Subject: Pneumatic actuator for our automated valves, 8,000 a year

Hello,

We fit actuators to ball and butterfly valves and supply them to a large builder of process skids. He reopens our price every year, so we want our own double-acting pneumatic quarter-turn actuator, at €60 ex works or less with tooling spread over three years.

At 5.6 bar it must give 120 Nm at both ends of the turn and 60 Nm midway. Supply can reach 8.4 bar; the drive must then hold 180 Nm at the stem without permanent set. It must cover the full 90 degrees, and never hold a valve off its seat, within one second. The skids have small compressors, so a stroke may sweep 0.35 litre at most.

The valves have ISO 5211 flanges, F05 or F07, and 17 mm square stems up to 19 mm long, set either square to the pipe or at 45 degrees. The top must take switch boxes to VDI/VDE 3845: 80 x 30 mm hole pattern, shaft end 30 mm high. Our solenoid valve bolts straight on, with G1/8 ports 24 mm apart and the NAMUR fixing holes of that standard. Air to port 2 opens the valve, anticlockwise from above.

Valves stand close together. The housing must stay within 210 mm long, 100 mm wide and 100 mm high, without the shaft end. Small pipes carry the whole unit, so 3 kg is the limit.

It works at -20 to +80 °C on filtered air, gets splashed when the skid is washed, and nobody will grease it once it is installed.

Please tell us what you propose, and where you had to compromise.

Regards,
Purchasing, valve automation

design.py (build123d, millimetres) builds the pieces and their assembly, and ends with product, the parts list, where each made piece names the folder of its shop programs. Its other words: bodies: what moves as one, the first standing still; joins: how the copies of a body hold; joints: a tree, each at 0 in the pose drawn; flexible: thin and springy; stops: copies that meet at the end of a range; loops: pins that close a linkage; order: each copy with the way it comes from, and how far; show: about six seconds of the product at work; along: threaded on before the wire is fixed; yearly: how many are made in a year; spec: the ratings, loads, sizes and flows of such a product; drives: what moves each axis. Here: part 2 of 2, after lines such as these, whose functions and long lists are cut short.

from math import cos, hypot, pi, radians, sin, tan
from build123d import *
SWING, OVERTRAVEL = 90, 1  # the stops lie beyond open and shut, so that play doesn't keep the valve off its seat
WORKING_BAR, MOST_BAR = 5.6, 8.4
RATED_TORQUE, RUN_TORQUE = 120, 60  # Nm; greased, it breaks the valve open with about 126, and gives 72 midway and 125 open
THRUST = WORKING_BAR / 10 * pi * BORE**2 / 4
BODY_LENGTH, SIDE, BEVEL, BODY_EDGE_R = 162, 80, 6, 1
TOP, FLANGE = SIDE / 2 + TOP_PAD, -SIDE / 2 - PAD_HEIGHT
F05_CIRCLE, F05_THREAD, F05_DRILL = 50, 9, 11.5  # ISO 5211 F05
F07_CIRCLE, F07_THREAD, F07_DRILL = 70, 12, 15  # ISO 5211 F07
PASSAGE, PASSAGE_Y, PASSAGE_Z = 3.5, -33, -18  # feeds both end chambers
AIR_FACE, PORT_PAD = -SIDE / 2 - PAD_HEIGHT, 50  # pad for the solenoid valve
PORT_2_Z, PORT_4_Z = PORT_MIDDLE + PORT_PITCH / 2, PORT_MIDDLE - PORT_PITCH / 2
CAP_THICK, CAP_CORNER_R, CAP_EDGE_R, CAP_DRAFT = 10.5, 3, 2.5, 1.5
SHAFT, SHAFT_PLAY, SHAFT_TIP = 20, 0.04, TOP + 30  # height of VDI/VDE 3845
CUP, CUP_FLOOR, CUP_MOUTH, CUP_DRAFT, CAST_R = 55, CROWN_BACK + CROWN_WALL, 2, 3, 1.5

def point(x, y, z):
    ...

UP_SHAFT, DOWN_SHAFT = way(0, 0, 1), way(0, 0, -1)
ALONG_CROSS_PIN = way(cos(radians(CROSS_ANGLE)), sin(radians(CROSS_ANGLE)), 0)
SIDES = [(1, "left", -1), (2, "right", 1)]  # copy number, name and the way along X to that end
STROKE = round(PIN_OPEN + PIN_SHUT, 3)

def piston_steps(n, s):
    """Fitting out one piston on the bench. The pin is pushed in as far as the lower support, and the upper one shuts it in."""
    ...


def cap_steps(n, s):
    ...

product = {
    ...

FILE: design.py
    "order": [
        {"put": ["Body-1"]},
        # With the valve face up, the support bush stands in its seat and the yoke is laid on it.
        # The shaft comes down through both until the ends of its flats meet the yoke: the cross holes are then in line
        {"put": ["Support bush-1"], "from": DOWN_SHAFT, "travel": 95},
        {"put": ["Yoke-1"], "from": [1, 0, 0], "travel": 120},
        {"group": "shaft", "steps": [
            {"put": ["Shaft-1"]},
            {"put": ["Lower shaft O-ring-1"], "from": DOWN_SHAFT, "travel": 15},
            {"put": ["Shaft support-1"], "from": UP_SHAFT, "travel": 120},
            {"put": ["Shaft roller-1"], "from": UP_SHAFT, "travel": 100},
        ]},
        {"put": ["@shaft"], "from": DOWN_SHAFT, "travel": 130},
        {"put": ["Upper shaft O-ring-1"], "from": UP_SHAFT, "travel": 40},
        {"put": ["Outer ring-1"], "from": UP_SHAFT, "travel": 40},
        {"put": ["Washer-1"], "from": UP_SHAFT, "travel": 40},
        {"put": ["Circlip-1"], "from": UP_SHAFT, "travel": 40},
        # The spring pins are nested on the bench, slits opposite, with the outer one standing on the press's anvil
        {"group": "spring pins", "steps": [{"put": ["Outer spring pin-1"]}, {"put": ["Inner spring pin-1"], "from": ALONG_CROSS_PIN, "travel": 50}]},
        # The shaft is turned until its cross hole lies along the bore. An anvil backs the yoke's flat from one end,
        # and a punch presses the nested pins straight in from the other
        {"put": ["@spring pins"], "from": ALONG_CROSS_PIN, "travel": 110},
        # The shaft is left 12 to 22 degrees past open, and both pistons are pushed in together:
        # their rollers meet the far horns and turn the yoke back by themselves
        *[step for n, name, s in SIDES for step in ({"group": f"{name} piston", "steps": piston_steps(n, s)}, {"put": [f"@{name} piston"], "from": [s, 0, 0], "travel": 100})],
        *[step for n, _, s in SIDES for step in cap_steps(n, s)],
        {"put": ["Rating strip-1"], "from": [0, 0, 1], "travel": 20},
    ],
    "show": [
        {"move": {"left piston": STROKE, "right piston": STROKE}, "seconds": 1.5},
        {"move": {"left piston": 0, "right piston": 0}, "seconds": 1.5},
        {"move": {"left piston": STROKE, "right piston": STROKE}, "seconds": 1.5},
        {"move": {"left piston": 0, "right piston": 0}, "seconds": 1.5},
    ],
    "spec": {
        "grams": 2640,
        "size": [BODY_LENGTH + 2 * CAP_THICK, SHAFT_TIP - FLANGE, SIDE / 2 - AIR_FACE],
        "mates": [["Body-1", f"PCD {F05_CIRCLE}"], ["Body-1", f"PCD {F07_CIRCLE}"], ["Body-1", "G1/8"], ["Shaft-1", "M6"]],
        "loads": [{"in": "Body-1", "bar": MOST_BAR}, {"joint": "shaft", "newton_metres": round(RATED_TORQUE * MOST_BAR / WORKING_BAR)}],
        # Each piston gives half of the running torque, which is asked all through the stroke; the rated torque is that of its ends
        "work": [{"drive": f"{name} piston", "by": "fluid", "out": "shaft", "travel": SWING, "newtons": 1000 * RUN_TORQUE / 2, "rated": round(THRUST, -1)} for _, name, _ in SIDES],
        "flows": [
            {"of": "air", "bar": MOST_BAR, "in": point(0, AIR_FACE + 2, PORT_2_Z), "out": point(-BODY_LENGTH / 3, -CUP / 4, 0), "bore": 4},
            *[{"of": "air", "bar": MOST_BAR, "in": point(0, AIR_FACE + 2, PORT_4_Z), "out": point(s * (BODY_LENGTH / 2 + 1), PASSAGE_Y * 0.85, PASSAGE_Z * 0.85), "bore": 2.5} for _, _, s in SIDES],
        ],
    },
}
